Hello,

We are a four-person start-up making small character toys that drive about a desk and talk. We need a modular wheeled robot base that all our characters share. We expect to build 50 a year, and the first ten should reach test families this season, so please avoid anything with a long lead time.

The base hides under costumes, so keep it within 110 mm long, 55 mm wide and 70 mm high, everything included, and under 200 g without a body. A body weighs up to 70 g, with its centre 30 mm above its mounting plate. The base should run at 0.15 m/s or more, turn on the spot, and stop within 20 mm without tipping. Bumps of 2 mm mustn't ground its belly. It lives indoors but may wait in a car at 50 °C.

The body plate is fixed. It is flat, with M2 clearance holes on 32 x 44 mm (44 lengthwise). Two sockets set which way round it goes: 4.5 mm across, 10.5 left and 10.5 behind the centre, and 3.5 mm across, 11.5 right and 6.5 behind. A 2 x 8 header of 1.27 mm pitch hangs from its middle, long side across, with 3 mm pins and pin 4 left out. Bodies hold servos, a display and a speaker, and draw up to 0.65 A at 5 V.

We want two hours of mixed play per charge, charging by USB-C, and new software loaded without opening the case. The base needs Wi-Fi and must sense what is ahead. We write the software.

Parts and making should stay near €180 a base, with no more than €500 of tooling altogether. We have a lathe, a laser cutter, a small mill, filament printers and a soldering bench. Local firms do sheet metal, moulding, powder printing, circuit boards and rubber.

Best regards,
Mira

The designer's answer:

**A tall body on a short wheelbase**

The body decides the stability. I expect about 165 g for the base, with its centre near 28 mm up. The 70 g body has its centre near 89 mm, so together they balance at (165 x 28 + 70 x 89) / 235 = 46 mm. That is high for something at most 55 mm wide.

Turning on the spot rules out a steered axle. Four driven wheels would scrub in every turn. I take two driven wheels and a ball caster, with the axle 18 mm ahead of the middle and the caster 38 mm behind it. The tail then lifts at 18 / 46 = 0.39 g of braking. At a ramp of 0.2 g the base stops from 0.19 m/s in 0.19² / (2 x 0.2 x 9.81) = 9 mm, so the ramp becomes a rule for the customer's software.

A round plan would suit turning, but a 55 mm circle can't hold the two 54.5 mm long gearmotors that I come to below. The plan is a rectangle of 98 x 49 mm with R12 corners.

**Two motors between two wheels**

Width is the hard limit. Straight gearmotors are about 24 mm long without their shafts. Two end to end, plus two 4 mm tyres, make 56 mm before any clearance. Right-angle plastic gearmotors are 54.5 mm long but only 13.8 mm thick, so they stand on edge side by side with their cans toward the tail. Their outer faces lie 14.6 mm from the middle, and the wheels end at 24.5 mm. They are also a cheap stock item.

The 120:1 version gives 0.14 N m stalled and 120 rpm at 4.5 V. At 3.7 V that becomes 0.115 N m and about 100 rpm. I count a quarter of stall, 0.029 N m, as lasting torque. Accelerating at 0.2 g needs 0.235 x 1.96 x 0.018 / 2 = 0.004 N m a wheel. A tyre carries 0.8 N, so at a friction of 0.8 it slips at 0.011 N m. The floor gives way long before the gears do. With the tail just lifting, a wheel carries 1.2 N, which the gearbox's own plain bearings can take, so I add none.

A 36 mm wheel gives 0.19 m/s. A 30 mm wheel would fall just under 0.15 m/s with the cell at 3.5 V. It would also put the gearbox lugs, which reach 12.4 mm below the axle, only 2.6 mm above the ground. With 36 mm they clear the inside of the floor by 0.55 mm, and the belly stands 3.25 mm up.

The hub's D-bore slides on, because hammering a wheel on would load the gears. An M2 set screw presses the shaft's flat onto the bore's flat. At 0.04 N m it pushes with about 100 N, and over half the flat's width (1.1 mm) that resists 0.11 N m before the shaft rocks. The driver limits the motor to 0.038 N m. The screw runs in a steel nut, since a thread in plastic wouldn't hold 100 N for long.

The gearboxes lie on ribs in the lower shell. Two bridges cross both of them, 18 mm apart, each over a foam strip squeezed from 2 to 1.4 mm. At about 0.1 MPa over 26 x 6 mm a strip gives 16 N, and it takes up the scatter of printed heights that a hard bridge would rattle on or crush.

**Two hours from a flat pouch**

Mixed play takes about 2 W, so I need over 4 Wh. A round 18650 cell has plenty, but in this stack it would raise the base from 61.3 to about 74 mm. A pouch of 62 x 34 x 5 mm and 1.2 Ah holds 4.4 Wh and lies flat above the motors.

A pouch must not be pinched or pierced. It gets a walled tray, 1 mm of foam underneath and a soft strap. A slotted deck keeps the clipped pins of the circuit board away from it.

A body at 0.65 A takes 0.65 x 5 / (0.9 x 3.5) = 1.03 A from a low cell, and driving, talking and streaming take about 0.6 A more. The body's rail is limited to 0.7 A. If all peaks coincide the cell would see about 2.4 A, so a monitor watches for more than 1.95 A. The customer's software then ramps the motors down, which takes about 0.1 s, and the monitor shuts the body's rail only if the current is still too high after 0.2 s. The slide switch connects the cell either to the loads or to the charger, never to both.

**Ready-made modules, two boards of our own**

A single board with every chip on it would be smaller, but it brings radio approval and a long first round. Stock modules for controller, motor driver, inertial sensor and amplifier can be soldered to one carrier board. Charger, 5 V booster and time-of-flight sensor are stock modules too. This gets ten units out soon and suits 50 a year.

A small second board under the roof holds the body's socket, so bodies change with the case shut. A printed shroud round it funnels the header in.

**Shells without moulds**

Moulds for two shells would pass €500 many times over, so all structural pieces are filament-printed on the customer's own machines. PLA softens close to a hot car's temperature; PETG has some 25 °C in hand. Walls are 2 mm. Ribs and posts rise straight from the floor of the lower shell, so they print without support. The upper shell prints roof down, with support round the dock's keys and pad.

M2 thread-forming screws go into 1.7 mm pilots, nearly all of one length. The tyres are turned from TPU tube and the foam is laser-cut, again without tooling.

**Leads and the order of work**

No lead crosses a moving joint. Motor, cell and switch leads rise beside the tray into clips on the deck and end in side-entry plugs. Only the two motor plugs are alike, so the cell can't be plugged into the charger's socket. A 100 mm flat cable, folded as a concertina, joins the cover and lets it lie beside the open base. The antenna sticks to a wall of the deck.

Caster, switch and charger go into the lower shell first, then motors, bridges and wheels. The loaded tray, the deck and the carrier board follow from above. After the plugs, the cover closes with four screws from below. A key reaches the wheels' set screws through slots in the floor, so a wheel comes off with the case shut.

**Check against the email**

- Size: met, 98 x 49.9 x 61.3 mm over switch knob and dock keys, against 110 x 55 x 70 mm.
- Mass: 165 g by estimate against 200 g, with sparse infill. Solid prints would bring it to about 200 g, so the infill has to be fixed before release; to be weighed.
- Speed: 0.19 m/s at 3.7 V and about 0.18 m/s at 3.5 V, unloaded; to be tested with a body on.
- Turning on the spot: met, by opposite wheel speeds.
- Stopping: 9 mm by calculation, or 11 mm from the 0.21 m/s of a full cell at 4.2 V, if the software keeps the 0.2 g ramp; to be tested.
- Bumps: met for a single one, with 3.25 mm under the belly and 3 mm under the caster's cup. With the caster up on a 2 mm bump the nose dips by 1.1 mm. A belly at 3 mm would come down to 1.9 mm and touch a second bump there. One printed layer more leaves 3.25 - 1.1 = 2.15 mm. Whether tyre and print tolerances fit in that last 0.15 mm is still to be worked out.
- Two hours: missed as it stands. 4.4 Wh / 2 W = 2.2 h, but steady driving and talking takes about 2 W before any servo moves, and what the cell holds below 3.5 V stays unused; to be tested. The pouch must get thicker, by as much as measured play with a body shows; each millimetre adds 4.4 / 5 = 0.9 Wh and about 5 g, and lifts the body by 1 mm.
- Body plate: met on the 32 x 44 mm holes. The keys are 4 and 3 mm for sockets of 4.5 and 3.5 mm, and the pins go 2 mm into the socket. The keys stand 2 mm high, and the customer has yet to say if the plate's sockets are that deep.
- Body supply: met by calculation. 0.65 A is there while driving, talking and streaming, at 1.63 A from a low cell. When motors, radio and amplifier all peak, it is 1.27 + 1.03 = 2.3 A, and a monitor that acted at once would cut the body off. So the software first ramps the motors down at 0.2 g, and the base halts without tipping. Without the motors' 0.53 A it should be 2.3 - 0.53 = 1.77 A, which is under 1.95 A and leaves the body on; to be tested from a low cell.
- Charging and loading by USB-C: provided at the tail port; loading to be tested.
- Wi-Fi and sensing ahead: provided; range to be tested. Costumes must leave the nose window open. The sensor looks level and can't be relied on for a desk's edge, so the nose needs a second one that looks down.
- 50 °C: PETG stays below its softening point; its creep under the hubs' nuts is to be tested, and the cell's storage limit to be confirmed.
- Tooling: met against €500, as no piece needs a mould. Delivery of boards and modules for the first ten is to be confirmed.
- €180: not costed; parts and work have to be priced before the first ten are ordered. Printed shells, plastic gearmotors and stock modules serve it.

Weak spots remain. A jammed wheel or a shove can still tip the base forward, and the nose touches at about 6 degrees. The centre is then still 18 x cos 6° - 28 x sin 6° = 15 mm behind the axle, so the base drops back once the push ends. The wheels have no encoders, so heading comes from the inertial sensor and distance is only a guess. The dock's screws cut their threads in plastic without inserts, and frequent body changes will wear them; the pad needs brass inserts.

The model that follows still has the 5 mm pouch. That holds up its release, as the cover's height hangs on it.

design.py (build123d, millimetres) builds the pieces and their assembly, and ends with product, the parts list, where each made piece names the folder of its shop programs. Its other words: bodies: what moves as one, the first standing still; joins: how the copies of a body hold; joints: a tree, each at 0 in the pose drawn; holds_by: the pair that keeps a setting, or hand, or load; flexible: thin and springy; stops: copies that meet at the end of a range; rolls: how it runs on the floor; cables: drawn only; order: each copy with the way it comes from, and how far; show: about six seconds of the product at work; slack: loose by nature, but captive; along: threaded on before the wire is fixed; in_place: wound, tied or threaded where it sits; carries: the load of its use; yearly: how many are made in a year; spec: the ratings, loads, sizes and flows of such a product; drives: what moves each axis; tools: tool points with their payload. Part 1 of 2:

FILE: design.py
"""Modular wheeled robot base: two gearmotor wheels, a ball caster and a keyed roof dock for character bodies.

z is up from the floor, the nose points to -y, and +x is the robot's left.
"""

import math

from build123d import *


# ---- Printed fits and the screws, M2 thread-forming
PLAY, CLOSE_PLAY = 0.2, 0.1
LEAD_IN = 0.3
SMALL_R = 1
CHASSIS_LAYER = 0.25
SCREW_D, SCREW_L, SHORT_SCREW_L, HEAD_D, HEAD_H = 2, 8, 6, 3.8, 1.66
PILOT_D, CLEAR_D, HEAD_ROOM_D, POST_D = 1.7, 2.3, 4.6, 5
TIP_ROOM = 0.8

# ---- Shells
LENGTH, WIDTH, CORNER_R, EDGE_R = 98, 49, 12, 0.9
WALL, FLOOR = 2, 1.8
BELLY_Z, LOWER_TOP_Z, UPPER_FOOT_Z, ROOF_Z = 3.25, 30.5, 30.7, 57.5
FLOOR_Z, CEILING_Z = BELLY_Z + FLOOR, ROOF_Z - WALL
SIDE_X, END_Y = WIDTH / 2, LENGTH / 2
INNER_X, INNER_Y = SIDE_X - WALL, END_Y - WALL
CASE_X, CASE_Y = 19, 40
CASE_SCREWS = [(sx * CASE_X, sy * CASE_Y) for sx in (-1, 1) for sy in (-1, 1)]
LOWER_BOSS_D, UPPER_BOSS_D, CASE_SEAT_Z = 7, 5.4, 27.8
BOSS_ROOM_D = UPPER_BOSS_D + 1  # kept free for the cover's bosses to come down
WEB_T, WEB_END_X = 3, 23.8  # each web's corner stands out of the wall as a hairline ridge
LIP_T, LIP_TOP_Z, LIP_ROOT_Z = 1.2, 32.5, 27.5
CORNER_LIP_X, CORNER_LIP_Y, SIDE_LIP_Y = (12.5, 18), 43.3, (0, 9)
EYE_W, EYE_H, EYE_R, EYE_Z = 10, 7, 1, 44
SLOT_W, SLOT_H, SLOT_R = 9, 5, 0.6
USB_PORT_W, USB_PORT_H, USB_PORT_R = 13.6, 7.6, 2  # passes a USB Type-C overmould, 12.35 x 6.5
LAMP_HOLE_D, LAMP_HOLE_AT = 2.5, (-9.6, 22.8)  # x, z: sight hole to the charge lamp

# ---- Dock: four M2 on 32 x 44, two keys, connector opening
PAD_W, PAD_L, PAD_R, PAD_Z, KEY_TIP_Z = 38, 52, 4, 59.3, 61.3
DOCK_PITCH = (32, 44)
KEYS = [((10.5, 10.5), 4), ((-11.5, 6.5), 3)]
OPENING = (12, 8)
DOCK_PILOT_DEPTH, DOCK_BOSS_D, DOCK_BOSS_Z = 6, 4.8, 52.5

# ---- Wheels
AXLE_Y, WHEEL_D, TREAD, TYRE_EDGE_R, ARCH_GAP = -18, 36, 4, 0.6, 0.8
AXLE_Z = WHEEL_D / 2
ARCH_X = SIDE_X - TREAD - ARCH_GAP
HUB_D, HUB_T, TYRE_GRIP = 30, 3.6, 0.15
HUB_HOLES, HUB_HOLE_D, HUB_HOLE_CIRCLE = 6, 4.6, 20
CAP_D, CAP_H = 11, 0.2
BEAD_W, BEAD_H = 1.6, 0.5  # keeps the tyre on its rim
TYRE_BORE, TYRE_GROOVE_D = HUB_D - 2 * TYRE_GRIP, HUB_D + 2 * BEAD_H
COLLAR_D, COLLAR_ROOM, SET_SCREW_AT, SET_SCREW_L, KEY_HOLE_W = 12, 0.5, 3, 4, 3.2
NUT_AF, NUT_T, NUT_SEAT = 4, 1.6, 4.2  # ISO 4032 M2, and how far from the axle its shoulder lies
NUT_SLOT = NUT_AF + CLOSE_PLAY

# ---- Gearmotor, 120:1, 54.5 x 13.8 x 24.8; lengths run from the output shaft toward the tail
MOTOR_X, GEARBOX_T, GEARBOX_H, GEARBOX_R = 7.7, 13.8, 20, 2
NOSE, GEARBOX_END, NECK_END, CAN_END, MOTOR_END = -12, 20, 25, 40.5, 42.5
LUG_D, NECK_H, CAN_D, CAN_T, TAB_X, TAB_T = 4.8, 18, 15.5, 12, 3.5, 0.4
SHAFT_D, SHAFT_FLAT, SHAFT_OUT, SHAFT_SHOULDER, JOURNAL_L = 3, 1, 9.7, 0.6, 5
GEARBOX_X = MOTOR_X + GEARBOX_T / 2
HUB_X = GEARBOX_X + SHAFT_SHOULDER
HUB_L = SIDE_X - HUB_X
CRADLE_Z, GEARBOX_TOP_Z = AXLE_Z - GEARBOX_H / 2, AXLE_Z + GEARBOX_H / 2
RIB_T, NOSE_STOP_Z, HEEL_STOP_Z = 1.6, 14, 8.75

# ---- Motor clamps
CLAMP_YS, CLAMP_SCREW_X, CLAMP_FOOT_Z = (-26.5, -8.5), 17.3, 26
CLAMP_W, CLAMP_T, CLAMP_EAR_T, CLAMP_LIFT = 10, 2, 3, 0.4
SPONGE_L, SPONGE_W, SPONGE_T, SPONGE_SQUEEZE = 26, 6, 2, 0.6  # firm foam, about 0.1 MPa at this 30%
CLAMP_SCREWS = [(sx * CLAMP_SCREW_X, y) for y in CLAMP_YS for sx in (-1, 1)]
SPONGE_SEAT_H = GEARBOX_TOP_Z + SPONGE_T - SPONGE_SQUEEZE - CLAMP_FOOT_Z

# ---- Ball caster, 3/8 inch
CASTER_Y, BALL_D, CASTER_L, CASTER_W, CASTER_MOUTH_Z, CASTER_TOP_Z = 38, 9.525, 19.1, 12.1, 3, 10.1
CASTER_PITCH, CASTER_FLANGE, CASTER_WALL, CASTER_BOSS_Z = 13.5, 2, 2.5, 16.5
CASTER_SEAT_Z = CASTER_TOP_Z + 0.05  # so that the ceiling prints on the next whole layer
CASTER_SCREWS = [(sx * CASTER_PITCH / 2, CASTER_Y) for sx in (-1, 1)]

# ---- Power switch
SWITCH_AT = Vector(-18.8, 27, 13)
SWITCH_D, SWITCH_L, SWITCH_H = 6.8, 12.7, 6.6
SWITCH_LUG_X, SWITCH_LUG_PITCH, SWITCH_LUG_H = 2.2, 4, 3
KNOB_W, KNOB_H, KNOB_OUT, KNOB_SUNK, SWITCH_TRAVEL = 2.4, 3, 3.2, 0.4, 4
SWITCH_FACE_X, SWITCH_BACK_X, SWITCH_FOOT_Z = SWITCH_AT.X - SWITCH_D / 2, SWITCH_AT.X + SWITCH_D / 2, SWITCH_AT.Z - SWITCH_H / 2
KNOB_PROUD = KNOB_OUT - SWITCH_FACE_X - SIDE_X
SWITCH_SLIDE = KNOB_PROUD + WALL + PLAY  # the switch goes down so far inboard, and then out with its knob through the window
KEEPER_SCREW, KEEPER_W, KEEPER_T, KEEPER_INNER_X = (-19.9, 17.6), 4.8, 2, -14
LEG_YS, LEG_SUNK = (23, 33), 3  # the keeper's leg behind the switch
KEEPER_Z = SWITCH_AT.Z + SWITCH_H / 2 + PLAY

# ---- Tail: charger and boost modules
TAIL_Y, MODULE_T, THIN_MODULE_T = 37, 1.6, 1.2
CHARGER_W, CHARGER_L, CHARGER_Z = 24, 19, 17.1
CHARGER_HOLE_X, CHARGER_HOLE_Y, CHARGER_HOLE_D = 9.5, 7, 2.5
CHARGER_SCREWS = [(sx * CHARGER_HOLE_X, TAIL_Y + CHARGER_HOLE_Y) for sx in (-1, 1)]
CHARGER_PEGS = [(sx * CHARGER_HOLE_X, TAIL_Y - CHARGER_HOLE_Y) for sx in (-1, 1)]
USB_W, USB_H, USB_L = 8.94, 3.26, 7.35  # USB Type-C receptacle
HEADER, HEADER_PIN, HEADER_HOLE_D, SOLDER_PIN_H = 2.54, 0.64, 1, 1.2
CHARGER_PINS = [(10.7, k * HEADER) for k in (1.5, 0.5, -0.5, -1.5)]  # D+, D-, GND, BAT
CHARGE_LAMP = (-7, 2.5)
BOOST_W, BOOST_H, BOOST_Z = 15.2, 5.6, 32.6
BOOST_PINS = [(6, k * HEADER) for k in (0.5, -0.5, -1.5)]  # VOUT, GND, VIN
BOOST_STOP_X, BOOST_STOP_W = -3.5, 5

# ---- Cell and tray
CELL_W, CELL_L, CELL_T, CELL_Y, CELL_Z, CELL_R = 34, 62, 5, -5, 34, 1
CELL_LEAD_XS = (8, 6)  # plus, minus
FOAM_W, FOAM_L, FOAM_T = 30, 58, 1
TRAY_T, CELL_ROOM, TRAY_TOP_Z = 1.2, 0.4, 40
TRAY_Z = CELL_Z - FOAM_T - TRAY_T
TRAY_W, TRAY_L = CELL_W + 2 * (CELL_ROOM + TRAY_T), CELL_L + 2 * (CELL_ROOM + TRAY_T)
NOSE_SCREWS = [(sx * 6.5, -40.2) for sx in (-1, 1)]
EAR_X, EAR_Y = 15.2, 36.1
EAR_SCREWS = [(sx * EAR_X, EAR_Y) for sx in (-1, 1)]
TRAY_REST_X, TRAY_REST_Y = 16, 14
TRAY_TAIL_X, LEDGE, RAIL_TOP_Z = 14, 1, 35.2
TABS, TAB_L = [(sx * (TRAY_W - TRAY_T) / 2, y) for sx in (-1, 1) for y in (-25, -2)], 4
STRAP_Y, STRAP_W, STRAP_T, STRAP_LAP_X = 7.5, 10, 0.8, (5.5, 15)

# ---- Range sensor, upright behind the front window
RANGER_W, RANGER_H, RANGER_BACK_Y = 21, 18, -43.8
RANGER_PINS = [(k * HEADER, 6.5) for k in (-1.5, -0.5, 0.5, 1.5)]
CHEEK, RANGER_STOP_X = 0.95, 8.5
UPRIGHT_TOP_ZS = (47, 42.6)  # right, left
UPRIGHT_X = CORNER_LIP_X[0] - PLAY

# ---- Deck and carrier board
DECK_T, DECK_REST_D, DECK_SLOT_W = 1.2, 3, 2.4
DECK_SCREWS = [(0, -40), (-11.5, 39), (11.5, 39)]
DECK_RESTS = [(sx * x, y) for sx in (-1, 1) for x, y in ((16.8, -9.5), (12, 22))]
DECK_SLOTS = [(x, y, length) for x in (-12, -8, 0, 8, 12) for y, length in ((-21, 20), (-3.5, 8))]
DECK_WING_X, DECK_WING_YS, CLIP_T, CLIP_ROOM = INNER_X - 2 * PLAY, (15, 34), 1, 0.2  # wings with a clip for each lead
BOARD_T, BOARD_TOP_Z, BOARD_HOLE_D, BOARD_R, CLIPPED = 1.2, 43.5, 2.2, 1, 0.8
BOARD_Z = BOARD_TOP_Z - BOARD_T
WIDE_X, NARROW_X, TAB_HALF = 20, 15.8, 3.2
BOARD_YS = (-42.8, -40.6, -33.2, 15.2, 42.3)  # screw tab, socket tab, front, shoulder, rear
CARRIER_OUTLINE = [(TAB_HALF, BOARD_YS[0]), (TAB_HALF, BOARD_YS[2]), (WIDE_X, BOARD_YS[2]), (WIDE_X, BOARD_YS[3]),
                   (NARROW_X, BOARD_YS[3]), (NARROW_X, BOARD_YS[4]), (-NARROW_X, BOARD_YS[4]), (-NARROW_X, BOARD_YS[3]),
                   (-WIDE_X, BOARD_YS[3]), (-WIDE_X, BOARD_YS[2]), (-NARROW_X, BOARD_YS[2]), (-NARROW_X, BOARD_YS[1]),
                   (-TAB_HALF, BOARD_YS[1]), (-TAB_HALF, BOARD_YS[0])]

# ---- Modules on the carrier board, with their pins about each module's centre
CONTROLLER_AT, CONTROLLER_SIZE, ANTENNA_JACK, JACK_TURN = (10, -22), (17.8, 21), (4.5, 8.3), -25
SPACER_H, SPACER_W = 2.5, 2.4  # body of a 2.54 pin header
DRIVER_AT, DRIVER_SIZE, DRIVER_ROW_X = (-10, -22), (12.7, 20.3), 2 * HEADER
IMU_AT, IMU_SIZE, IMU_ROW_X = (10, 2), (17.8, 25.3), 2.5 * HEADER
AMP_AT, AMP_SIZE, AMP_ROW_X, TERMINAL_X = (-10, 2), (19.4, 17.8), 7.2, -6.3
DRIVER_PINS = [(sx * DRIVER_ROW_X, (k - 3.5) * HEADER) for sx in (1, -1) for k in range(8)]
IMU_PINS = [(-IMU_ROW_X, (4 - k) * HEADER) for k in range(9)] + [(IMU_ROW_X, (2 - k) * HEADER) for k in range(5)]
AMP_PINS = [(AMP_ROW_X, (k - 3) * HEADER) for k in range(7)] + [(TERMINAL_X, sy * 1.75) for sy in (-1, 1)]
JACK_D, JACK_H, JACK_CAP_H, JACK_BARREL = 2, 1.25, 1.6, 2.8  # U.FL

# ---- Side-entry sockets, JST PH for 2 A and JST SH for 1 A; lengths run from the row of pins toward the mouth
PH = {"pitch": 2, "ends": 3.9, "back": -1.35, "mouth": 6.25, "mated": 8.25, "high": 4.8, "wall": 0.5, "pin": 0.5, "wire": 1}
SH = {"pitch": 1, "ends": 3, "back": 0.35, "mouth": 4.6, "mated": 6.6, "high": 2.9, "wall": 0.4, "pin": 0.3, "wire": 0.8}
PH_HOLE_D, SOCKET_END_T, KEY_W, CONTACT_GRIP = 0.75, 1.2, 0.6, 0.04
PH_WAYS, SH_WAYS = (2, 3, 4), (2, 4, 5)
# Series, ways, x, y, turn. Only the two motors share a plug; the switch and the charger each leave one way empty.
SOCKETS = {"cell": (PH, 2, 9, 30.5, 90), "boost": (PH, 3, -4.4, 34.2, 180), "switch": (PH, 4, -9, 26.8, -90),
           "right motor": (SH, 2, -10.5, 18.4, -90), "left motor": (SH, 2, 10.5, 18.4, 90),
           "ranger": (SH, 4, -13.6, -36.6, 90), "charger": (SH, 5, 4.5, 36, 180)}

# ---- Dock socket, for a body's 2 x 8 header of 1.27 pitch: 10.2 x 3.4 x 2.5, with pins 3 long and pin 4 left out.
#      A header that hangs from a flat plate on the pad goes 2 deep into it; one on a lead ends level with the pad.
DOCK_WAYS, DOCK_PITCH_FINE, DOCK_SOCKET, DOCK_SOCKET_H, DOCK_BOARD_TOP_Z = 16, 1.27, (10.6, 3), 3.4, 52.4
DOCK_BLOCKED_WAY = (-2.5 * DOCK_PITCH_FINE, -DOCK_PITCH_FINE / 2)  # way 4
DOCK_BOARD_SCREWS = [(sx * 9.3, 0) for sx in (-1, 1)]
DOCK_OUTLINE = [(-12.4, -10), (12.4, -10), (12.4, 15), (-12.4, 15)]
SHROUD_FLANGE, SHROUD_FLARE, SHROUD_LAND = (13.2, 10), 1.6, 0.2
FUNNEL_THROAT, FUNNEL_MOUTH, FUNNEL_H = (9.8, 2.2), (11, 5.8), 1.8  # the throat leaves the header's pins 0.27 each way

# ---- Flat cable from the carrier board to the dock board
FLAT_L, FLAT_PITCH, FLAT_DOCK_Y, FLAT_CARRIER_Y = 100, 0.5, 10.2, 27.5
CORE_XS = [(k - (DOCK_WAYS - 1) / 2) * FLAT_PITCH for k in range(DOCK_WAYS)]
FLAT_MOUTH, FLAT_ENTRY_H, FLAT_INSERTED, FLAT_FOLDS = 4.4, 0.8, 3.5, (16.5, 31)

# ---- Wiring
WIRE_D, SIGNAL_D, COAX_D, CORE_D, BEND = PH["wire"], SH["wire"], 1.13, 0.3, 3.05
RISER_X, BOOST_RISER_Y, CHARGER_RISER_Y, RANGER_RISER_X = 20.3, 45.5, 45.1, -4.5
CROSS_Z, CHARGER_CROSS_Z, RANGER_LOOP_Z = 28.4, 24.5, 53.4
CELL_SLACK_XS, CELL_SLACK_Z, SWITCH_SLACK_X, SWITCH_SLACK_YS = (15.4, 13.6), 26, -10.4, (26, 28.5, 31)  # slack to draw the plugs
ANTENNA_Y, ANTENNA_Z, ANTENNA_L, ANTENNA_H, ANTENNA_T, FEED_UP = -15.5, 49.7, 37, 10, 0.3, 3.5
ANTENNA_X = DECK_WING_X - DECK_T

UP = (Align.CENTER, Align.CENTER, Align.MIN)
DOWN = (Align.CENTER, Align.CENTER, Align.MAX)


def level(z):
    return Plane.XY.offset(z)


def between(x0, x1, y0, y1, mode=Mode.ADD):
    """A rectangle between these limits, in the open sketch."""
    with Locations(((x0 + x1) / 2, (y0 + y1) / 2)):
        Rectangle(abs(x1 - x0), abs(y1 - y0), mode=mode)


def plan(inset, mode=Mode.ADD):
    """The shell's outline, so far inside its skin, in the open sketch."""
    RectangleRounded(WIDTH - 2 * inset, LENGTH - 2 * inset, CORNER_R - inset, mode=mode)


def case_bosses(d):
    """Bosses round the case screws that run out into the corners, in the open sketch."""
    for x, y in CASE_SCREWS:
        centre = Vector(math.copysign(SIDE_X - CORNER_R, x), math.copysign(END_Y - CORNER_R, y))
        outward = (Vector(x, y) - centre).normalized()
        SlotCenterPoint(Vector(x, y) + outward * WALL, (x, y), d)
    plan(WALL / 2, Mode.INTERSECT)


def pilots(points, z, depth, upward=False):
    """Pilot holes with a lead-in, for screws that enter at height z."""
    with Locations(*[Location((x, y, z), (180 * upward, 0, 0)) for x, y in points]):
        CounterSinkHole(PILOT_D / 2, PILOT_D / 2 + LEAD_IN, depth, 90)


def pilot_depth(clamped, screw_l=SCREW_L):
    return screw_l - clamped + TIP_ROOM


def cut_arches():
    with Locations(*[(sx * (ARCH_X + TREAD), AXLE_Y, AXLE_Z) for sx in (-1, 1)]):
        Cylinder(WHEEL_D / 2 + ARCH_GAP, 2 * TREAD, rotation=(0, 90, 0), mode=Mode.SUBTRACT)


def socket_place(name):
    _, _, x, y, turn = SOCKETS[name]
    return Location((x, y, BOARD_TOP_Z), (0, 0, turn))


def socket_ways(name, along=0, up=0):
    """A point on each way of a socket, from pin 1 on: so far toward the mouth from its pin, and so far above the board."""
    series, ways = SOCKETS[name][:2]
    return [(socket_place(name) * Pos((k - (ways - 1) / 2) * series["pitch"], -along, up)).position for k in range(ways)]


def socket_pins(name):
    return [(round(pin.X, 3), round(pin.Y, 3)) for pin in socket_ways(name)]


def plug_ends(name):
    """Where the wires leave a plug."""
    series = SOCKETS[name][0]
    return socket_ways(name, series["mated"], series["high"] / 2)


def shifted(centre, points):
    return [(centre[0] + x, centre[1] + y) for x, y in points]


# ======== Made pieces

def make_lower_shell():
    """The chassis: motor cradle, caster and switch pockets, and posts for all that is screwed in."""
    entry_x, leg_x = SWITCH_BACK_X + SWITCH_SLIDE + PLAY, SWITCH_BACK_X + CLOSE_PLAY
    pocket_y0, pocket_y1 = SWITCH_AT.Y - SWITCH_L / 2 - PLAY, SWITCH_AT.Y + SWITCH_L / 2 + PLAY
    nose_y, heel_y = AXLE_Y + NOSE - PLAY, AXLE_Y + GEARBOX_END + PLAY
    with BuildPart() as shell:
        with BuildSketch(level(BELLY_Z)):
            plan(0)
        extrude(amount=LOWER_TOP_Z - BELLY_Z)
        fillet(shell.edges().group_by(Axis.Z)[0], EDGE_R)
        with BuildSketch(level(FLOOR_Z)):
            plan(WALL)
        extrude(amount=LOWER_TOP_Z, mode=Mode.SUBTRACT)

        # Lips that locate the upper shell, on sloping roots
        with BuildPart(mode=Mode.PRIVATE) as lips:
            with BuildSketch(level(LIP_ROOT_Z)):
                plan(WALL / 2)
            extrude(amount=LOWER_TOP_Z - LIP_ROOT_Z)
            with BuildSketch(level(LOWER_TOP_Z)):
                plan(WALL + PLAY)
            extrude(amount=LIP_TOP_Z - LOWER_TOP_Z)
            chamfer(lips.edges().group_by(Axis.Z)[-1], LEAD_IN)
            with BuildSketch(level(LIP_ROOT_Z)):
                plan(WALL)
            extrude(amount=WALL, taper=math.degrees(math.atan((PLAY + LIP_T) / WALL)), mode=Mode.SUBTRACT)
            with BuildSketch(level(LIP_ROOT_Z)):
                plan(WALL + PLAY + LIP_T)
            extrude(amount=LIP_TOP_Z, mode=Mode.SUBTRACT)
            with BuildSketch(level(LIP_ROOT_Z)):
                between(-SIDE_X, SIDE_X, *SIDE_LIP_Y)
                between(*CORNER_LIP_X, CORNER_LIP_Y, END_Y)
                mirror(about=Plane.YZ)
                between(*CORNER_LIP_X, -CORNER_LIP_Y, -END_Y)
                mirror(about=Plane.YZ)
            extrude(amount=LIP_TOP_Z, mode=Mode.INTERSECT)
        add(lips.part)

        # A finger on the tail wall keeps the boost module in its rails
        with BuildSketch(Plane.YZ.offset(BOOST_STOP_X)):
            stop_y, stop_z = TAIL_Y + BOOST_W / 2 + 2 * PLAY, BOOST_Z + THIN_MODULE_T + LEAD_IN
            Polygon((INNER_Y, LIP_ROOT_Z), (INNER_Y, stop_z), (stop_y + LEAD_IN, stop_z), (stop_y, stop_z - LEAD_IN), (stop_y, LOWER_TOP_Z), align=None)
        extrude(amount=BOOST_STOP_W / 2, both=True)

        # Motor cradle: beds, a heel stop, a nose stop braced to the tray's posts, clamp posts and centre rib
        with BuildSketch(level(FLOOR_Z)):
            with Locations(*[(0, y) for y in CLAMP_YS]):
                Rectangle(2 * ARCH_X, POST_D)
        extrude(amount=CRADLE_Z - FLOOR_Z)
        with BuildSketch(level(FLOOR_Z)):
            between(-GEARBOX_X, GEARBOX_X, heel_y, heel_y + POST_D)
        extrude(amount=HEEL_STOP_Z - FLOOR_Z)
        with BuildSketch(level(FLOOR_Z)):
            between(-GEARBOX_X, GEARBOX_X, nose_y - RIB_T, nose_y)
            for x, y in NOSE_SCREWS:
                between(x - RIB_T / 2, x + RIB_T / 2, y, nose_y)
        extrude(amount=NOSE_STOP_Z - FLOOR_Z)
        chamfer(shell.edges().filter_by_position(Axis.Z, NOSE_STOP_Z, NOSE_STOP_Z).sort_by(Axis.Y)[-1], LEAD_IN)
        with BuildSketch(level(FLOOR_Z)):
            gap = MOTOR_X - GEARBOX_T / 2 - PLAY
            between(-gap, gap, nose_y - RIB_T, heel_y + POST_D)
            for sx in (-1, 1):
                for y in CLAMP_YS:
                    between(sx * (GEARBOX_X + PLAY), sx * ARCH_X, y - POST_D / 2, y + POST_D / 2)
        extrude(amount=CLAMP_FOOT_Z - FLOOR_Z)
        post_tops = shell.faces().filter_by_position(Axis.Z, CLAMP_FOOT_Z, CLAMP_FOOT_Z).filter_by(Plane.XY)
        chamfer([e for e in post_tops.edges() if abs(e.center().X) < GEARBOX_X + 2 * PLAY], LEAD_IN)
        with Locations(*[(sx * (GEARBOX_X + ARCH_X) / 2, AXLE_Y, AXLE_Z) for sx in (-1, 1)]):  # room for the hubs' collars
            Cylinder(COLLAR_D / 2 + COLLAR_ROOM, ARCH_X - GEARBOX_X, rotation=(0, 90, 0), mode=Mode.SUBTRACT)

        # Caster pocket, open below
        with BuildSketch(level(FLOOR_Z)):
            half = CASTER_L / 2 + PLAY + CASTER_WALL
            between(-half, half, CASTER_Y - CASTER_W / 2 - PLAY - CASTER_WALL, INNER_Y)
        extrude(amount=CASTER_TOP_Z + FLOOR - FLOOR_Z)
        with BuildSketch(level(FLOOR_Z)):
            with Locations(*CASTER_SCREWS):
                Circle(POST_D / 2)
        extrude(amount=CASTER_BOSS_Z - FLOOR_Z)

        # Charger posts, two with a locating peg
        with BuildSketch(level(FLOOR_Z)):
            with Locations(*CHARGER_SCREWS, *CHARGER_PEGS):
                Circle(POST_D / 2)
            for x, y in CHARGER_SCREWS:
                between(x - RIB_T / 2, x + RIB_T / 2, y, INNER_Y)
        extrude(amount=CHARGER_Z - FLOOR_Z)
        with Locations(*[(x, y, CHARGER_Z) for x, y in CHARGER_PEGS]):
            Cylinder(CHARGER_HOLE_D / 2 - PLAY, MODULE_T, align=UP)
        with BuildSketch(level(BELLY_Z)) as caster_pocket:
            with Locations((0, CASTER_Y)):
                SlotOverall(CASTER_L + 2 * PLAY, CASTER_W + 2 * PLAY)
        extrude(amount=CASTER_SEAT_Z - BELLY_Z, mode=Mode.SUBTRACT)
        chamfer(shell.faces().sort_by(Axis.Z)[0].inner_wires()[0].edges(), LEAD_IN)

        # Switch pocket, open inboard, with lead-ins and a slot in its floor for the keeper's leg
        with BuildSketch(level(FLOOR_Z)):
            between(-INNER_X, KEEPER_INNER_X, TRAY_REST_Y + RIB_T / 2, pocket_y1 + RIB_T)
        extrude(amount=KEEPER_Z - FLOOR_Z)
        with BuildSketch(level(FLOOR_Z)):
            between(KEEPER_INNER_X, leg_x + KEEPER_T + WALL, pocket_y0, pocket_y1 + RIB_T)
        extrude(amount=SWITCH_FOOT_Z - FLOOR_Z)
        with BuildSketch(level(SWITCH_FOOT_Z)):
            between(-INNER_X, entry_x, pocket_y0, pocket_y1)
        extrude(amount=SWITCH_H + PLAY, mode=Mode.SUBTRACT)
        with BuildSketch(Plane.YZ.offset(-INNER_X)):
            with Locations((SWITCH_AT.Y, KEEPER_Z)):
                Trapezoid(pocket_y1 - pocket_y0 + 4 * LEAD_IN, 2 * LEAD_IN, 45, rotation=180, align=(Align.CENTER, Align.MIN))
        extrude(amount=KEEPER_INNER_X + INNER_X, mode=Mode.SUBTRACT)
        with BuildSketch(level(SWITCH_FOOT_Z)):
            between(SWITCH_BACK_X - CLOSE_PLAY, leg_x + KEEPER_T + CLOSE_PLAY, LEG_YS[0] - PLAY, LEG_YS[1] + PLAY)
        extrude(amount=-LEG_SUNK - 2 * PLAY, mode=Mode.SUBTRACT)

        # Case bosses, and the tray's four posts and two rests
        with BuildSketch(level(FLOOR_Z)):
            case_bosses(LOWER_BOSS_D)
        extrude(amount=UPPER_FOOT_Z - FLOOR_Z)
        with BuildSketch(level(FLOOR_Z)):
            with Locations(*NOSE_SCREWS, *EAR_SCREWS):
                Circle(POST_D / 2)
            for sx in (-1, 1):
                between(sx * TRAY_REST_X, sx * INNER_X, TRAY_REST_Y - RIB_T / 2, TRAY_REST_Y + RIB_T / 2)
            for x, y in NOSE_SCREWS:
                between(x - RIB_T / 2, x + RIB_T / 2, y, -INNER_Y)
        extrude(amount=TRAY_Z - FLOOR_Z)
        with Locations(*[(x, y, UPPER_FOOT_Z) for x, y in CASE_SCREWS]):
            Cylinder(BOSS_ROOM_D / 2, WALL, align=UP, mode=Mode.SUBTRACT)
        with BuildSketch(level(LOWER_TOP_Z)):
            plan(0)
            plan(WALL + PLAY, Mode.SUBTRACT)
        extrude(amount=2 * WALL, mode=Mode.SUBTRACT)

        # Openings: switch window, wheel arches, USB port and the charge lamp's sight hole, key ways to the set screws
        with BuildSketch(Plane.YZ.offset(-SIDE_X)):
            with Locations((SWITCH_AT.Y, SWITCH_AT.Z)):
                RectangleRounded(SLOT_W, SLOT_H, SLOT_R)
        extrude(amount=WALL, mode=Mode.SUBTRACT)
        cut_arches()
        with BuildSketch(Plane.XZ.offset(-END_Y)):
            with Locations((0, CHARGER_Z + MODULE_T + USB_H / 2)):
                RectangleRounded(USB_PORT_W, USB_PORT_H, USB_PORT_R)
            with Locations(LAMP_HOLE_AT):
                Circle(LAMP_HOLE_D / 2)
        extrude(amount=WALL, mode=Mode.SUBTRACT)
        with BuildSketch(level(BELLY_Z)):
            with GridLocations(2 * (HUB_X + SET_SCREW_AT + KEY_HOLE_W / 2), 0, 2, 1):
                with Locations((0, AXLE_Y)):
                    SlotOverall(2 * KEY_HOLE_W, KEY_HOLE_W)
        extrude(amount=FLOOR, mode=Mode.SUBTRACT)

        # Screw holes; where one leaves a ceiling, a slot and then a square let the printer bridge round it
        with Locations(*[(x, y, BELLY_Z) for x, y in CASE_SCREWS]):
            Cylinder(HEAD_ROOM_D / 2, CASE_SEAT_Z + CHASSIS_LAYER - BELLY_Z, align=UP, mode=Mode.SUBTRACT)
            Cylinder(CLEAR_D / 2, UPPER_FOOT_Z - BELLY_Z, align=UP, mode=Mode.SUBTRACT)
        with Locations(*[(x, y, CASE_SEAT_Z) for x, y in CASE_SCREWS]):
            with GridLocations(0, CLEAR_D + PLAY + LIP_T, 1, 2):
                Box(HEAD_ROOM_D, LIP_T, CHASSIS_LAYER, align=UP)
            Box(CLEAR_D + PLAY, CLEAR_D + PLAY, 2 * CHASSIS_LAYER, align=UP, mode=Mode.SUBTRACT)
        with BuildSketch(level(CASTER_SEAT_Z)):
            with Locations(*CASTER_SCREWS):
                Rectangle(SCREW_D, CASTER_L)
            add(caster_pocket.sketch_local, mode=Mode.INTERSECT)
        extrude(amount=CHASSIS_LAYER, mode=Mode.SUBTRACT)
        with Locations(*[(x, y, CASTER_SEAT_Z) for x, y in CASTER_SCREWS]):
            Box(SCREW_D, SCREW_D, 2 * CHASSIS_LAYER, align=UP, mode=Mode.SUBTRACT)
            Cylinder(PILOT_D / 2, pilot_depth(CASTER_FLANGE), align=UP, mode=Mode.SUBTRACT)
        pilots(CLAMP_SCREWS, CLAMP_FOOT_Z, pilot_depth(CLAMP_EAR_T))
        pilots(NOSE_SCREWS + EAR_SCREWS, TRAY_Z, pilot_depth(TRAY_T))
        pilots(CHARGER_SCREWS, CHARGER_Z, pilot_depth(MODULE_T))
        pilots([KEEPER_SCREW], KEEPER_Z, pilot_depth(KEEPER_T))
    return shell.part


def make_upper_shell():
    """The cover, with the dock on its roof and the range sensor's window in its nose."""
    with BuildPart() as shell:
        with BuildSketch(level(UPPER_FOOT_Z)):
            plan(0)
        extrude(amount=ROOF_Z - UPPER_FOOT_Z)
        fillet(shell.edges().group_by(Axis.Z)[-1], EDGE_R)
        with BuildSketch(level(UPPER_FOOT_Z)):
            plan(WALL)
        extrude(amount=CEILING_Z - UPPER_FOOT_Z, mode=Mode.SUBTRACT)

        # Dock pad and keys
        with BuildSketch(level(ROOF_Z)):
            RectangleRounded(PAD_W, PAD_L, PAD_R)
        extrude(amount=PAD_Z - ROOF_Z)
        for (x, y), d in KEYS:
            with Locations((x, y, PAD_Z)):
                Cylinder(d / 2, KEY_TIP_Z - PAD_Z, align=UP)
        chamfer(shell.edges().group_by(Axis.Z)[-1], LEAD_IN)  # lead-in

        # Case bosses, webbed to the corners
        with BuildSketch(level(UPPER_FOOT_Z)):
            case_bosses(UPPER_BOSS_D)
            for x, y in CASE_SCREWS:
                between(x, math.copysign(WEB_END_X, x), y - WEB_T / 2, y + WEB_T / 2)
        extrude(amount=CEILING_Z - UPPER_FOOT_Z)

        # Bosses for the body's screws and for the dock board
        with BuildSketch(level(CEILING_Z)):
            with GridLocations(*DOCK_PITCH, 2, 2):
                Circle(DOCK_BOSS_D / 2)
        extrude(amount=DOCK_BOSS_Z - CEILING_Z)
        with BuildSketch(level(CEILING_Z)):
            with Locations(*DOCK_BOARD_SCREWS):
                Circle(POST_D / 2)
        extrude(amount=DOCK_BOARD_TOP_Z - CEILING_Z)

        # Ribs that keep the range sensor in its grooves
        with BuildSketch(level(CEILING_Z)):
            for sx in (-1, 1):
                between(sx * RANGER_STOP_X - RIB_T / 2, sx * RANGER_STOP_X + RIB_T / 2, -INNER_Y, RANGER_BACK_Y - PLAY)
        extrude(amount=EYE_Z + RANGER_H / 2 + 2 * PLAY - CEILING_Z)

        # Openings and screw holes
        with BuildSketch(level(CEILING_Z)):
            Rectangle(*OPENING)
        extrude(amount=PAD_Z - CEILING_Z, mode=Mode.SUBTRACT)
        with BuildSketch(Plane.XZ.offset(END_Y)):
            with Locations((0, EYE_Z)):
                RectangleRounded(EYE_W, EYE_H, EYE_R)
        extrude(amount=-WALL, mode=Mode.SUBTRACT)
        cut_arches()
        with Locations((0, 0, PAD_Z)):
            with GridLocations(*DOCK_PITCH, 2, 2):
                Hole(PILOT_D / 2, DOCK_PILOT_DEPTH)
        pilots(CASE_SCREWS, UPPER_FOOT_Z, pilot_depth(UPPER_FOOT_Z - CASE_SEAT_Z), upward=True)
        pilots(DOCK_BOARD_SCREWS, DOCK_BOARD_TOP_Z, pilot_depth(BOARD_T, SHORT_SCREW_L), upward=True)
    return shell.part


def make_dock_shroud():
    """Stands over the dock socket, from the dock board up into the roof's opening."""
    pocket, throat_z = [side + PLAY for side in DOCK_SOCKET], DOCK_SOCKET_H + SHROUD_LAND
    with BuildPart() as shroud:
        with BuildSketch():
            RectangleRounded(*SHROUD_FLANGE, SMALL_R)
        extrude(amount=CEILING_Z - DOCK_BOARD_TOP_Z - CLOSE_PLAY)
        with BuildSketch():
            Rectangle(*[side - PLAY for side in OPENING])
        extrude(amount=throat_z + FUNNEL_H)
        chamfer(shroud.edges().group_by(Axis.Z)[-1].filter_by(Axis.X), LEAD_IN)

        # Pocket for the socket, flared over its solder tails
        with BuildSketch(Plane.YZ):
            Polygon((0, 0), (pocket[1] / 2 + SHROUD_FLARE, 0), (pocket[1] / 2, SHROUD_FLARE), (pocket[1] / 2, DOCK_SOCKET_H), (0, DOCK_SOCKET_H), align=None)
            mirror(about=Plane.YZ)
        extrude(amount=pocket[0] / 2, both=True, mode=Mode.SUBTRACT)

        # Throat and funnel
        with BuildSketch():
            Rectangle(*FUNNEL_THROAT)
        extrude(amount=throat_z, mode=Mode.SUBTRACT)
        with BuildSketch(level(throat_z)):
            Rectangle(*FUNNEL_THROAT)
        with BuildSketch(level(throat_z + FUNNEL_H)):
            Rectangle(*FUNNEL_MOUTH)
        loft(mode=Mode.SUBTRACT)
    return shroud.part


def make_hub():
    """Axis z, pointing out of the robot, from the shaft's shoulder; the set screw, at +y, presses the shaft's flat onto the flat of the bore."""
    face = HUB_L - CAP_H
    middle, rim = face - HUB_T / 2, HUB_D / 2
    with BuildPart() as hub:
        with BuildSketch(Plane.XZ):
            Polygon((0, 0), (COLLAR_D / 2, 0), (COLLAR_D / 2, face - HUB_T), (rim, face - HUB_T),
                    (rim, middle - BEAD_W / 2), (rim + BEAD_H, middle), (rim, middle + BEAD_W / 2),
                    (rim, face), (CAP_D / 2, face), (CAP_D / 2, HUB_L), (0, HUB_L), align=None)
        revolve(axis=Axis.Z)
        with BuildSketch():
            with PolarLocations(HUB_HOLE_CIRCLE / 2, HUB_HOLES):
                Circle(HUB_HOLE_D / 2)
        extrude(amount=HUB_L, mode=Mode.SUBTRACT)
        with BuildSketch():  # for a 3 mm D-shaft, 2.5 over the flat; the play lies on the screw's side, so that the wheel runs true
            with Locations((0, PLAY / 2)):
                Circle((SHAFT_D + PLAY) / 2)
            between(-SHAFT_D, SHAFT_D, -SHAFT_D, -SHAFT_FLAT, Mode.SUBTRACT)
        extrude(amount=HUB_L, mode=Mode.SUBTRACT)
        with BuildSketch():  # lead-in, which leaves the flat whole to stop on the shaft's shoulder
            Circle((SHAFT_D + PLAY) / 2 + LEAD_IN)
            between(-SHAFT_D, SHAFT_D, -SHAFT_D, -SHAFT_FLAT, Mode.SUBTRACT)
        extrude(amount=2 * LEAD_IN, taper=45, mode=Mode.SUBTRACT)

        # The nut slides in from the collar's end, and bears outward on solid plastic
        with BuildSketch(Plane.XZ.offset(-NUT_SEAT)):
            with Locations((0, SET_SCREW_AT)):
                RegularPolygon(NUT_SLOT / 2, 6, major_radius=False, rotation=30)
            between(-NUT_SLOT / 2, NUT_SLOT / 2, 0, SET_SCREW_AT)
        extrude(amount=NUT_T + PLAY, mode=Mode.SUBTRACT)
        with Locations(Location((0, 0, SET_SCREW_AT), (-90, 0, 0))):
            Cylinder(CLEAR_D / 2, COLLAR_D / 2, align=UP, mode=Mode.SUBTRACT)
    return hub.part


def make_tyre():
    """As made, 0.15 under the rim all round; a groove takes the rim's bead."""
    with BuildPart() as tyre:
        with BuildSketch(Plane.XZ) as section:
            between(TYRE_BORE / 2, WHEEL_D / 2, -TREAD / 2, TREAD / 2)
            fillet(section.vertices().group_by(Axis.X)[-1], TYRE_EDGE_R)
            between(0, TYRE_GROOVE_D / 2, -BEAD_W / 2, BEAD_W / 2, Mode.SUBTRACT)
        revolve(axis=Axis.Z)
    return tyre.part


def make_motor_clamp():
    """A bridge over both gearboxes, on z = 0."""
    inside, under, top = GEARBOX_X + PLAY, GEARBOX_TOP_Z + CLAMP_LIFT - CLAMP_FOOT_Z, SPONGE_SEAT_H + CLAMP_T
    with BuildPart() as clamp:
        with BuildSketch(Plane.XZ):
            Polygon((0, under), (inside, under), (inside, LEAD_IN), (inside + LEAD_IN, 0), (ARCH_X, 0), (ARCH_X, top), (0, top), align=None)
            mirror(about=Plane.YZ)
        extrude(amount=CLAMP_W / 2, both=True)
        with BuildSketch():
            RectangleRounded(SPONGE_L + 2 * PLAY, SPONGE_W + 2 * PLAY, SMALL_R)
        extrude(amount=SPONGE_SEAT_H, mode=Mode.SUBTRACT)
        with BuildSketch(level(CLAMP_EAR_T)):
            with GridLocations(2 * CLAMP_SCREW_X + HEAD_ROOM_D, 0, 2, 1):
                SlotOverall(2 * HEAD_ROOM_D, HEAD_ROOM_D)
        extrude(amount=top, mode=Mode.SUBTRACT)
        with GridLocations(2 * CLAMP_SCREW_X, 0, 2, 1):
            Hole(CLEAR_D / 2)
    return clamp.part


def make_clamp_pad():
    with BuildPart() as pad:
        with BuildSketch():
            RectangleRounded(SPONGE_L, SPONGE_W, SMALL_R)
        extrude(amount=SPONGE_T)
    return pad.part


def make_cell_pad():
    with BuildPart() as pad:
        with BuildSketch():
            RectangleRounded(FOAM_W, FOAM_L, SMALL_R)
        extrude(amount=FOAM_T)
    return pad.part


def make_switch_keeper():
    """In the shell's x and y, on z = 0: a fork over the switch, round its lugs, and a leg that shuts the pocket behind it.."""
    outer_x, lug_x, leg_x = KEEPER_SCREW[0] - KEEPER_W / 2, SWITCH_AT.X + SWITCH_LUG_X, SWITCH_BACK_X + CLOSE_PLAY
    with BuildPart() as keeper:
        with BuildSketch() as plate:
            between(outer_x, KEEPER_INNER_X, KEEPER_SCREW[1] - KEEPER_W / 2, LEG_YS[1])
            fillet(plate.vertices().group_by(Axis.X)[0], SMALL_R)
            between(lug_x - WIRE_D, lug_x + WIRE_D, SWITCH_AT.Y - SWITCH_LUG_PITCH - RIB_T, LEG_YS[1], Mode.SUBTRACT)
            with Locations(KEEPER_SCREW):
                Circle(CLEAR_D / 2, mode=Mode.SUBTRACT)
        extrude(amount=KEEPER_T)
        with BuildSketch(level(KEEPER_T)):
            between(leg_x, leg_x + KEEPER_T, *LEG_YS)
        extrude(amount=SWITCH_FOOT_Z - LEG_SUNK - KEEPER_Z - KEEPER_T)
        chamfer(keeper.edges().group_by(Axis.Z)[0], LEAD_IN)
    return keeper.part


def make_battery_tray():
    """The cell's pocket, with grooves for the range sensor at the nose and for the boost module at the tail."""
    front, rear, high = CELL_Y - TRAY_L / 2, CELL_Y + TRAY_L / 2, TRAY_TOP_Z - TRAY_Z
    groove_y0, groove_y1 = RANGER_BACK_Y - MODULE_T - PLAY, RANGER_BACK_Y + PLAY
    rail, boost_y0, boost_y1 = BOOST_W / 2 + PLAY, TAIL_Y - BOOST_W / 2 - PLAY, TAIL_Y + BOOST_W / 2
    ledge, lip = BOOST_Z - TRAY_Z, BOOST_Z + THIN_MODULE_T - TRAY_Z
    with BuildPart() as tray:
        with BuildSketch():
            with Locations((0, CELL_Y)):
                RectangleRounded(TRAY_W, TRAY_L, CELL_R + TRAY_T)
            with Locations(*DECK_SCREWS):
                Circle(POST_D / 2)
        extrude(amount=high)
        with Locations(*[(x, y, high) for x, y in TABS]):
            Box(TRAY_T, TAB_L, DECK_T, align=UP)
        with BuildSketch():
            between(-UPRIGHT_X, UPRIGHT_X, groove_y0 - CHEEK, front)
            between(-TRAY_TAIL_X, TRAY_TAIL_X, rear, boost_y1)
            with Locations((0, EAR_Y)):
                SlotCenterToCenter(2 * EAR_X, POST_D)
            with Locations(*CASE_SCREWS):
                Circle(BOSS_ROOM_D / 2, mode=Mode.SUBTRACT)
        extrude(amount=TRAY_T)

        # Cell pocket, with gaps for the strap and the leads
        with BuildSketch(level(TRAY_T)):
            with Locations((0, CELL_Y)):
                RectangleRounded(CELL_W + 2 * CELL_ROOM, CELL_L + 2 * CELL_ROOM, CELL_R)
            between(min(CELL_LEAD_XS) - 2 * WIRE_D, max(CELL_LEAD_XS) + 4 * WIRE_D, CELL_Y, rear)
        extrude(amount=high, mode=Mode.SUBTRACT)
        with BuildSketch():
            for sx in (-1, 1):
                between(sx * CELL_W / 2, sx * INNER_X, STRAP_Y - STRAP_W / 2 - 2 * PLAY, STRAP_Y + STRAP_W / 2 + 2 * PLAY)
        extrude(amount=high, mode=Mode.SUBTRACT)

        # Uprights for the range sensor, braced to the pocket's front wall
        for sx, top_z in zip((-1, 1), UPRIGHT_TOP_ZS):
            with BuildSketch():
                between(sx * (RANGER_W / 2 - LEDGE), sx * UPRIGHT_X, groove_y0 - CHEEK, groove_y1 + CHEEK)
            extrude(amount=top_z - TRAY_Z)
            with BuildSketch():
                between(sx * (UPRIGHT_X - RIB_T), sx * UPRIGHT_X, groove_y1, front)
            extrude(amount=high)
        with BuildSketch(level(EYE_Z - RANGER_H / 2 - TRAY_Z)):
            between(-RANGER_W / 2 - PLAY, RANGER_W / 2 + PLAY, groove_y0, groove_y1)
        extrude(amount=RANGER_H, mode=Mode.SUBTRACT)
        mouths = tray.edges().filter_by(Axis.Y).filter_by_position(Axis.Z, min(UPRIGHT_TOP_ZS) - TRAY_Z - PLAY, max(UPRIGHT_TOP_ZS) - TRAY_Z + PLAY)
        chamfer([e for e in mouths if abs(abs(e.center().X) - RANGER_W / 2 - PLAY) < PLAY / 2], 2 * LEAD_IN)

        # Rails for the boost module, which slides in from behind with its coil downward
        with BuildSketch():
            for sx in (-1, 1):
                between(sx * (rail - LEDGE), sx * (rail + RIB_T), boost_y0, boost_y1)
        extrude(amount=RAIL_TOP_Z - TRAY_Z)
        with BuildSketch(Plane.XZ.offset(-boost_y1)):
            Polygon((0, 0), (rail - LEDGE, 0), (rail - LEDGE, ledge), (rail, ledge), (rail, lip),
                    (rail - LEDGE, lip + LEDGE), (0, lip + LEDGE), align=None)
            mirror(about=Plane.YZ)
        extrude(amount=boost_y1 - boost_y0, mode=Mode.SUBTRACT)

        with Locations(*[(x, y, TRAY_T) for x, y in NOSE_SCREWS + EAR_SCREWS]):
            Hole(CLEAR_D / 2, TRAY_T)
        pilots(DECK_SCREWS, high, pilot_depth(BOARD_TOP_Z - TRAY_TOP_Z))
    return tray.part

def make_deck():
    """A slotted plate that carries the board and keeps its clipped leads off the pouch cell; it also holds the wires and the antenna."""
    antenna_ys = (ANTENNA_Y - ANTENNA_L / 2, ANTENNA_Y + ANTENNA_L / 2)
    with BuildPart() as deck:
        with BuildSketch():
            with Locations((0, CELL_Y)):
                RectangleRounded(TRAY_W, TRAY_L, CELL_R + TRAY_T)
            tail_l = DECK_SCREWS[-1][1] + POST_D / 2
            with Locations((0, tail_l / 2)):
                RectangleRounded(2 * TRAY_TAIL_X, tail_l, POST_D / 2)
            with Locations(DECK_SCREWS[0]):
                Circle(POST_D / 2)
            between(-POST_D / 2, POST_D / 2, DECK_SCREWS[0][1], CELL_Y)
            between(0, DECK_WING_X, *antenna_ys)

            # Each lead is pushed, wire by wire, through a mouth into its window, and stays clear of the cover as that comes down
            with Locations((0, sum(DECK_WING_YS) / 2)):
                RectangleRounded(2 * DECK_WING_X, DECK_WING_YS[1] - DECK_WING_YS[0], SMALL_R)
            for name in ("cell", "switch", "right motor", "left motor"):
                ends, wire = plug_ends(name), SOCKETS[name][0]["wire"]
                side, half = math.copysign(1, ends[0].X), wire / 2 + CLIP_ROOM
                y0, y1 = min(end.Y for end in ends) - half, max(end.Y for end in ends) + half
                between(side * (RISER_X - 3 * half), side * (RISER_X + half), y0, y1, Mode.SUBTRACT)
                between(side * RISER_X, side * DECK_WING_X, (y0 + y1 - wire) / 2, (y0 + y1 + wire) / 2, Mode.SUBTRACT)
            half = SIGNAL_D / 2 + CLIP_ROOM
            x0, x1 = plug_ends("charger")[-1].X - half, plug_ends("charger")[0].X + half
            between(x0 - 2 * CLIP_T, x1 + 2 * CLIP_T, TAIL_Y, CHARGER_RISER_Y + half + CLIP_T)
            between(x0, x1, CHARGER_RISER_Y - 3 * half, CHARGER_RISER_Y + half, Mode.SUBTRACT)
            between(x0 + PLAY + SH["pitch"], x0 + PLAY + SH["pitch"] + SIGNAL_D, CHARGER_RISER_Y, INNER_Y, Mode.SUBTRACT)

            with Locations(*TABS):
                Rectangle(TRAY_T + 2 * PLAY, TAB_L + 2 * PLAY, mode=Mode.SUBTRACT)
            for x, y, length in DECK_SLOTS:
                with Locations((x, y)):
                    SlotOverall(length, DECK_SLOT_W, rotation=90, mode=Mode.SUBTRACT)
            with Locations((sum(STRAP_LAP_X) / 2, STRAP_Y)):  # room for the strap's lap, between two rows of pins
                RectangleRounded(STRAP_LAP_X[1] - STRAP_LAP_X[0] + 4 * PLAY, STRAP_W + 4 * PLAY, 2 * PLAY, mode=Mode.SUBTRACT)
        extrude(amount=DECK_T)
        with BuildSketch():
            with Locations(*DECK_SCREWS):
                Circle(POST_D / 2)
            with Locations(*DECK_RESTS):
                Circle(DECK_REST_D / 2)
        extrude(amount=BOARD_Z - TRAY_TOP_Z)
        with BuildSketch():  # the antenna's wall, with a lead-in for the cover
            between(ANTENNA_X, DECK_WING_X, *antenna_ys)
        extrude(amount=ANTENNA_Z + ANTENNA_H / 2 + LEAD_IN - TRAY_TOP_Z)
        chamfer(deck.edges().group_by(Axis.Z)[-1].sort_by(Axis.X)[-1], 2 * LEAD_IN)
        with Locations(*DECK_SCREWS):
            Hole(CLEAR_D / 2)
    return deck.part


def make_carrier_board():
    with BuildPart() as board:
        with BuildSketch() as outline:
            Polygon(*CARRIER_OUTLINE, align=None)
            fillet(outline.vertices(), BOARD_R)
        extrude(amount=BOARD_T)
        with Locations(*DECK_SCREWS):
            Hole(BOARD_HOLE_D / 2)
        with Locations(*shifted(DRIVER_AT, DRIVER_PINS), *shifted(IMU_AT, IMU_PINS), *shifted(AMP_AT, AMP_PINS)):
            Hole(HEADER_HOLE_D / 2)
        with Locations(*[pin for name in SOCKETS if SOCKETS[name][0] is PH for pin in socket_pins(name)]):
            Hole(PH_HOLE_D / 2)
    return board.part


def make_dock_board():
    with BuildPart() as board:
        with BuildSketch() as outline:
            Polygon(*DOCK_OUTLINE, align=None)
            fillet(outline.vertices(), BOARD_R)
        extrude(amount=BOARD_T)
        with Locations(*DOCK_BOARD_SCREWS):
            Hole(BOARD_HOLE_D / 2)
    return board.part


# ======== Bought units, to their outer sizes; their small features and the places of their pins are estimated

def make_gearbox():
    """About the output shaft, which leaves along +x."""
    with BuildPart() as box:
        with BuildSketch(Plane.YZ) as side:
            between(NOSE, GEARBOX_END, -GEARBOX_H / 2, GEARBOX_H / 2)
            fillet(side.vertices().group_by(Axis.X)[0], GEARBOX_R)
            with Locations(*[(GEARBOX_END - LUG_D / 2, sz * GEARBOX_H / 2) for sz in (-1, 1)]):
                Circle(LUG_D / 2)
                Circle(SCREW_D / 2, mode=Mode.SUBTRACT)
        extrude(amount=GEARBOX_T / 2, both=True)
        with BuildSketch(Plane.XZ.offset(-GEARBOX_END)):
            Circle(NECK_H / 2)
            Rectangle(GEARBOX_T, NECK_H, mode=Mode.INTERSECT)
        extrude(amount=GEARBOX_END - NECK_END)
        with Locations(Location((GEARBOX_T / 2, 0, 0), (0, 90, 0))):
            Hole(SHAFT_D / 2 + 0.03, JOURNAL_L + 0.05)
    return box.part


def make_motor():
    """The brushed motor in the gearbox's neck, with its rear bearing and two solder tabs."""
    with BuildPart() as motor:
        with BuildSketch(Plane.XZ.offset(-NECK_END)):
            Circle(CAN_D / 2)
            Rectangle(CAN_T, CAN_D, mode=Mode.INTERSECT)
        extrude(amount=NECK_END - CAN_END)
        fillet(motor.edges().group_by(Axis.Y)[-1], 0.5)
        with BuildSketch(Plane.XZ.offset(-CAN_END)):
            Circle(2)
            with GridLocations(2 * TAB_X, 0, 2, 1):
                Rectangle(1.6, TAB_T)
        extrude(amount=CAN_END - MOTOR_END)
    return motor.part


def make_output_shaft():
    """In the hub's frame."""
    with BuildPart() as shaft:
        with Locations((0, 0, -SHAFT_SHOULDER - JOURNAL_L)):
            Cylinder(SHAFT_D / 2, JOURNAL_L + SHAFT_OUT, align=UP)
        with BuildSketch():
            between(-SHAFT_D, SHAFT_D, -SHAFT_D, -SHAFT_FLAT)
        extrude(amount=SHAFT_OUT, mode=Mode.SUBTRACT)
    return shaft.part


def make_caster_cup():
    """About the ball's centre."""
    top, mouth = CASTER_TOP_Z - BALL_D / 2, CASTER_MOUTH_Z - BALL_D / 2
    with BuildPart() as cup:
        with BuildSketch(level(top)):
            SlotOverall(CASTER_L, CASTER_W)
        extrude(amount=-CASTER_FLANGE)
        with BuildSketch(level(mouth)):
            Circle(CASTER_W / 2)
            with GridLocations(CASTER_PITCH, 0, 2, 1):
                Circle(HEAD_ROOM_D / 2, mode=Mode.SUBTRACT)
        extrude(amount=top - CASTER_FLANGE - mouth)
        Sphere(BALL_D / 2 + 0.05, mode=Mode.SUBTRACT)
        with GridLocations(CASTER_PITCH, 0, 2, 1):
            Hole(CLEAR_D / 2)
    return cup.part


def make_caster_ball():
    with BuildPart() as ball:
        Sphere(BALL_D / 2)
    return ball.part


def make_switch():
    with BuildPart() as switch:
        Box(SWITCH_D, SWITCH_L, SWITCH_H)
        with Locations((-SWITCH_D / 2, 0, 0)):
            Box(2 * KNOB_SUNK, KNOB_W + SWITCH_TRAVEL, KNOB_H + PLAY / 2, mode=Mode.SUBTRACT)
        with Locations((SWITCH_LUG_X, 0, SWITCH_H / 2)):
            with GridLocations(0, SWITCH_LUG_PITCH, 1, 3):
                Box(0.6, 1.6, SWITCH_LUG_H, align=UP)
    return switch.part


def make_switch_knob():
    """About the switch's face."""
    with BuildPart() as knob:
        with BuildSketch():
            between(-KNOB_OUT, KNOB_SUNK, -KNOB_W / 2, KNOB_W / 2)
        extrude(amount=KNOB_H / 2, both=True)
        fillet(knob.edges().filter_by(Axis.Z).group_by(Axis.X)[0], LEAD_IN)
    return knob.part


def make_cell():
    with BuildPart() as cell:
        with BuildSketch():
            RectangleRounded(CELL_W, CELL_L, CELL_R)
        extrude(amount=CELL_T)
        fillet(cell.edges().filter_by(Plane.XY), 0.8)
    return cell.part


def make_strap():
    """Round the cell and the tray's floor, from the tray's underside; its ends lap on top, where it is opened."""
    high = CELL_Z + CELL_T - TRAY_Z
    with BuildPart() as strap:
        with BuildSketch(Plane.XZ):
            with Locations((0, high / 2)):
                RectangleRounded(CELL_W + 2 * STRAP_T, high + 2 * STRAP_T, STRAP_T)
                Rectangle(CELL_W, high, mode=Mode.SUBTRACT)
            between(*STRAP_LAP_X, high, high + 2 * STRAP_T)
        extrude(amount=STRAP_W / 2, both=True)
    return strap.part


def part_on(z, x, y, size):
    """A chip or housing of this size, standing at height z on a module."""
    with Locations((x, y, z)):
        Box(*size, align=UP)


def header_pins(points, top):
    """Pin headers under a module whose top is at this height: their bodies stand on the carrier board, and the pins are clipped at both ends."""
    with Locations(*points):
        Box(SPACER_W, HEADER, SPACER_H, align=UP)
    with Locations(*[(x, y, top + CLIPPED) for x, y in points]):
        Box(HEADER_PIN, HEADER_PIN, top + BOARD_T + 2 * CLIPPED, align=DOWN)


def usb_receptacle(mouth_y, z):
    """A Type-C shell that lies at height z and opens away from the module's centre."""
    with BuildSketch(Plane.XZ.offset(-mouth_y)) as shell:
        with Locations((0, z + USB_H / 2)):
            SlotOverall(USB_W, USB_H)
    with BuildSketch(Plane.XZ.offset(-mouth_y)) as mouth:
        with Locations((0, z + USB_H / 2)):
            SlotOverall(8.34, 2.56)
            Rectangle(6.7, 0.7, mode=Mode.SUBTRACT)
    extrude(shell.sketch, amount=math.copysign(USB_L, mouth_y))
    extrude(mouth.sketch, amount=math.copysign(6.2, mouth_y), mode=Mode.SUBTRACT)


def make_controller():
    """Castellated Wi-Fi module: USB-C toward the nose, shield can, antenna jack; two pads underneath carry its USB pair."""
    with BuildPart() as module:
        with BuildSketch():
            RectangleRounded(*CONTROLLER_SIZE, 1.9)
        extrude(amount=THIN_MODULE_T)
        usb_receptacle(-CONTROLLER_SIZE[1] / 2 - 1, THIN_MODULE_T)
        part_on(THIN_MODULE_T, 0, 1.3, (12.6, 10, 2))
        with Locations((*ANTENNA_JACK, THIN_MODULE_T)):
            Cylinder(JACK_D / 2, JACK_H, align=UP)
    return module.part


def make_motor_driver():
    """0.5 x 0.8 inch, with its rows 0.4 inch apart; the links that ground its two sense pins are cut."""
    with BuildPart() as module:
        part_on(SPACER_H, 0, 0, (*DRIVER_SIZE, 1))
        part_on(SPACER_H + 1, 0, 1.5, (6.4, 5, 1.1))
        part_on(SPACER_H + 1, 1.8, -5.5, (1.6, 3.2, 1.5))
        part_on(SPACER_H + 1, -1.8, -5.5, (2.4, 2.9, 1))
        header_pins(DRIVER_PINS, SPACER_H + 1)
    return module.part


def make_inertial_sensor():
    top = SPACER_H + MODULE_T
    with BuildPart() as module:
        with BuildSketch(level(SPACER_H)):
            RectangleRounded(*IMU_SIZE, 2.5)
        extrude(amount=MODULE_T)
        part_on(top, 0, 0, (2.5, 3, 0.85))
        part_on(top, 2.6, 5, (1.6, 2.9, 1.1))
        for sy in (-1, 1):
            part_on(top, 0, sy * 10.5, (6, 4.25, 3))
        header_pins(IMU_PINS, top)
    return module.part


def make_amplifier():
    """Two single header pins take the place of the terminal block, and bring the speaker's pair down to the carrier board."""
    top = SPACER_H + MODULE_T
    with BuildPart() as module:
        with BuildSketch(level(SPACER_H)):
            RectangleRounded(*AMP_SIZE, 2.5)
        extrude(amount=MODULE_T)
        part_on(top, 2, 0, (3, 3, 0.8))
        header_pins(AMP_PINS, top)
    return module.part


def make_charger():
    """USB-C toward the tail; its own cell socket stays empty, and the leads are soldered to its pins for the cell and the port's data pair."""
    with BuildPart() as module:
        with BuildSketch():
            RectangleRounded(CHARGER_W, CHARGER_L, 2.5)
            with GridLocations(2 * CHARGER_HOLE_X, 2 * CHARGER_HOLE_Y, 2, 2):
                Circle(CHARGER_HOLE_D / 2, mode=Mode.SUBTRACT)
        extrude(amount=MODULE_T)
        usb_receptacle(CHARGER_L / 2, MODULE_T)
        part_on(MODULE_T, 0, -6.4, (7.9, 6, 5.6))
        part_on(MODULE_T, 6.8, 0, (2.9, 1.6, 1.2))
        part_on(MODULE_T, *CHARGE_LAMP, (1.25, 2, 0.8))
        for x, y in CHARGER_PINS:
            part_on(MODULE_T, x, y, (HEADER_PIN, HEADER_PIN, SOLDER_PIN_H))
        with Locations((0, -CHARGER_L / 2, MODULE_T + 2.8)):
            Box(4.9, 9, 3.5, mode=Mode.SUBTRACT)
    return module.part


def make_boost():
    """Coil and capacitors hang under the board."""
    with BuildPart() as module:
        part_on(0, 0, 0, (BOOST_W, BOOST_W, THIN_MODULE_T))
        part_on(THIN_MODULE_T - BOOST_H, -2, -2.5, (6.6, 6.6, BOOST_H - THIN_MODULE_T))
        part_on(-1, 3.8, -2.5, (2.5, 2.5, 1))
        for x in (-4, 0, 4):
            part_on(-1.6, x, 3.4, (3.2, 1.6, 1.6))
        for x, y in BOOST_PINS:
            part_on(THIN_MODULE_T, x, y, (HEADER_PIN, HEADER_PIN, SOLDER_PIN_H))
    return module.part
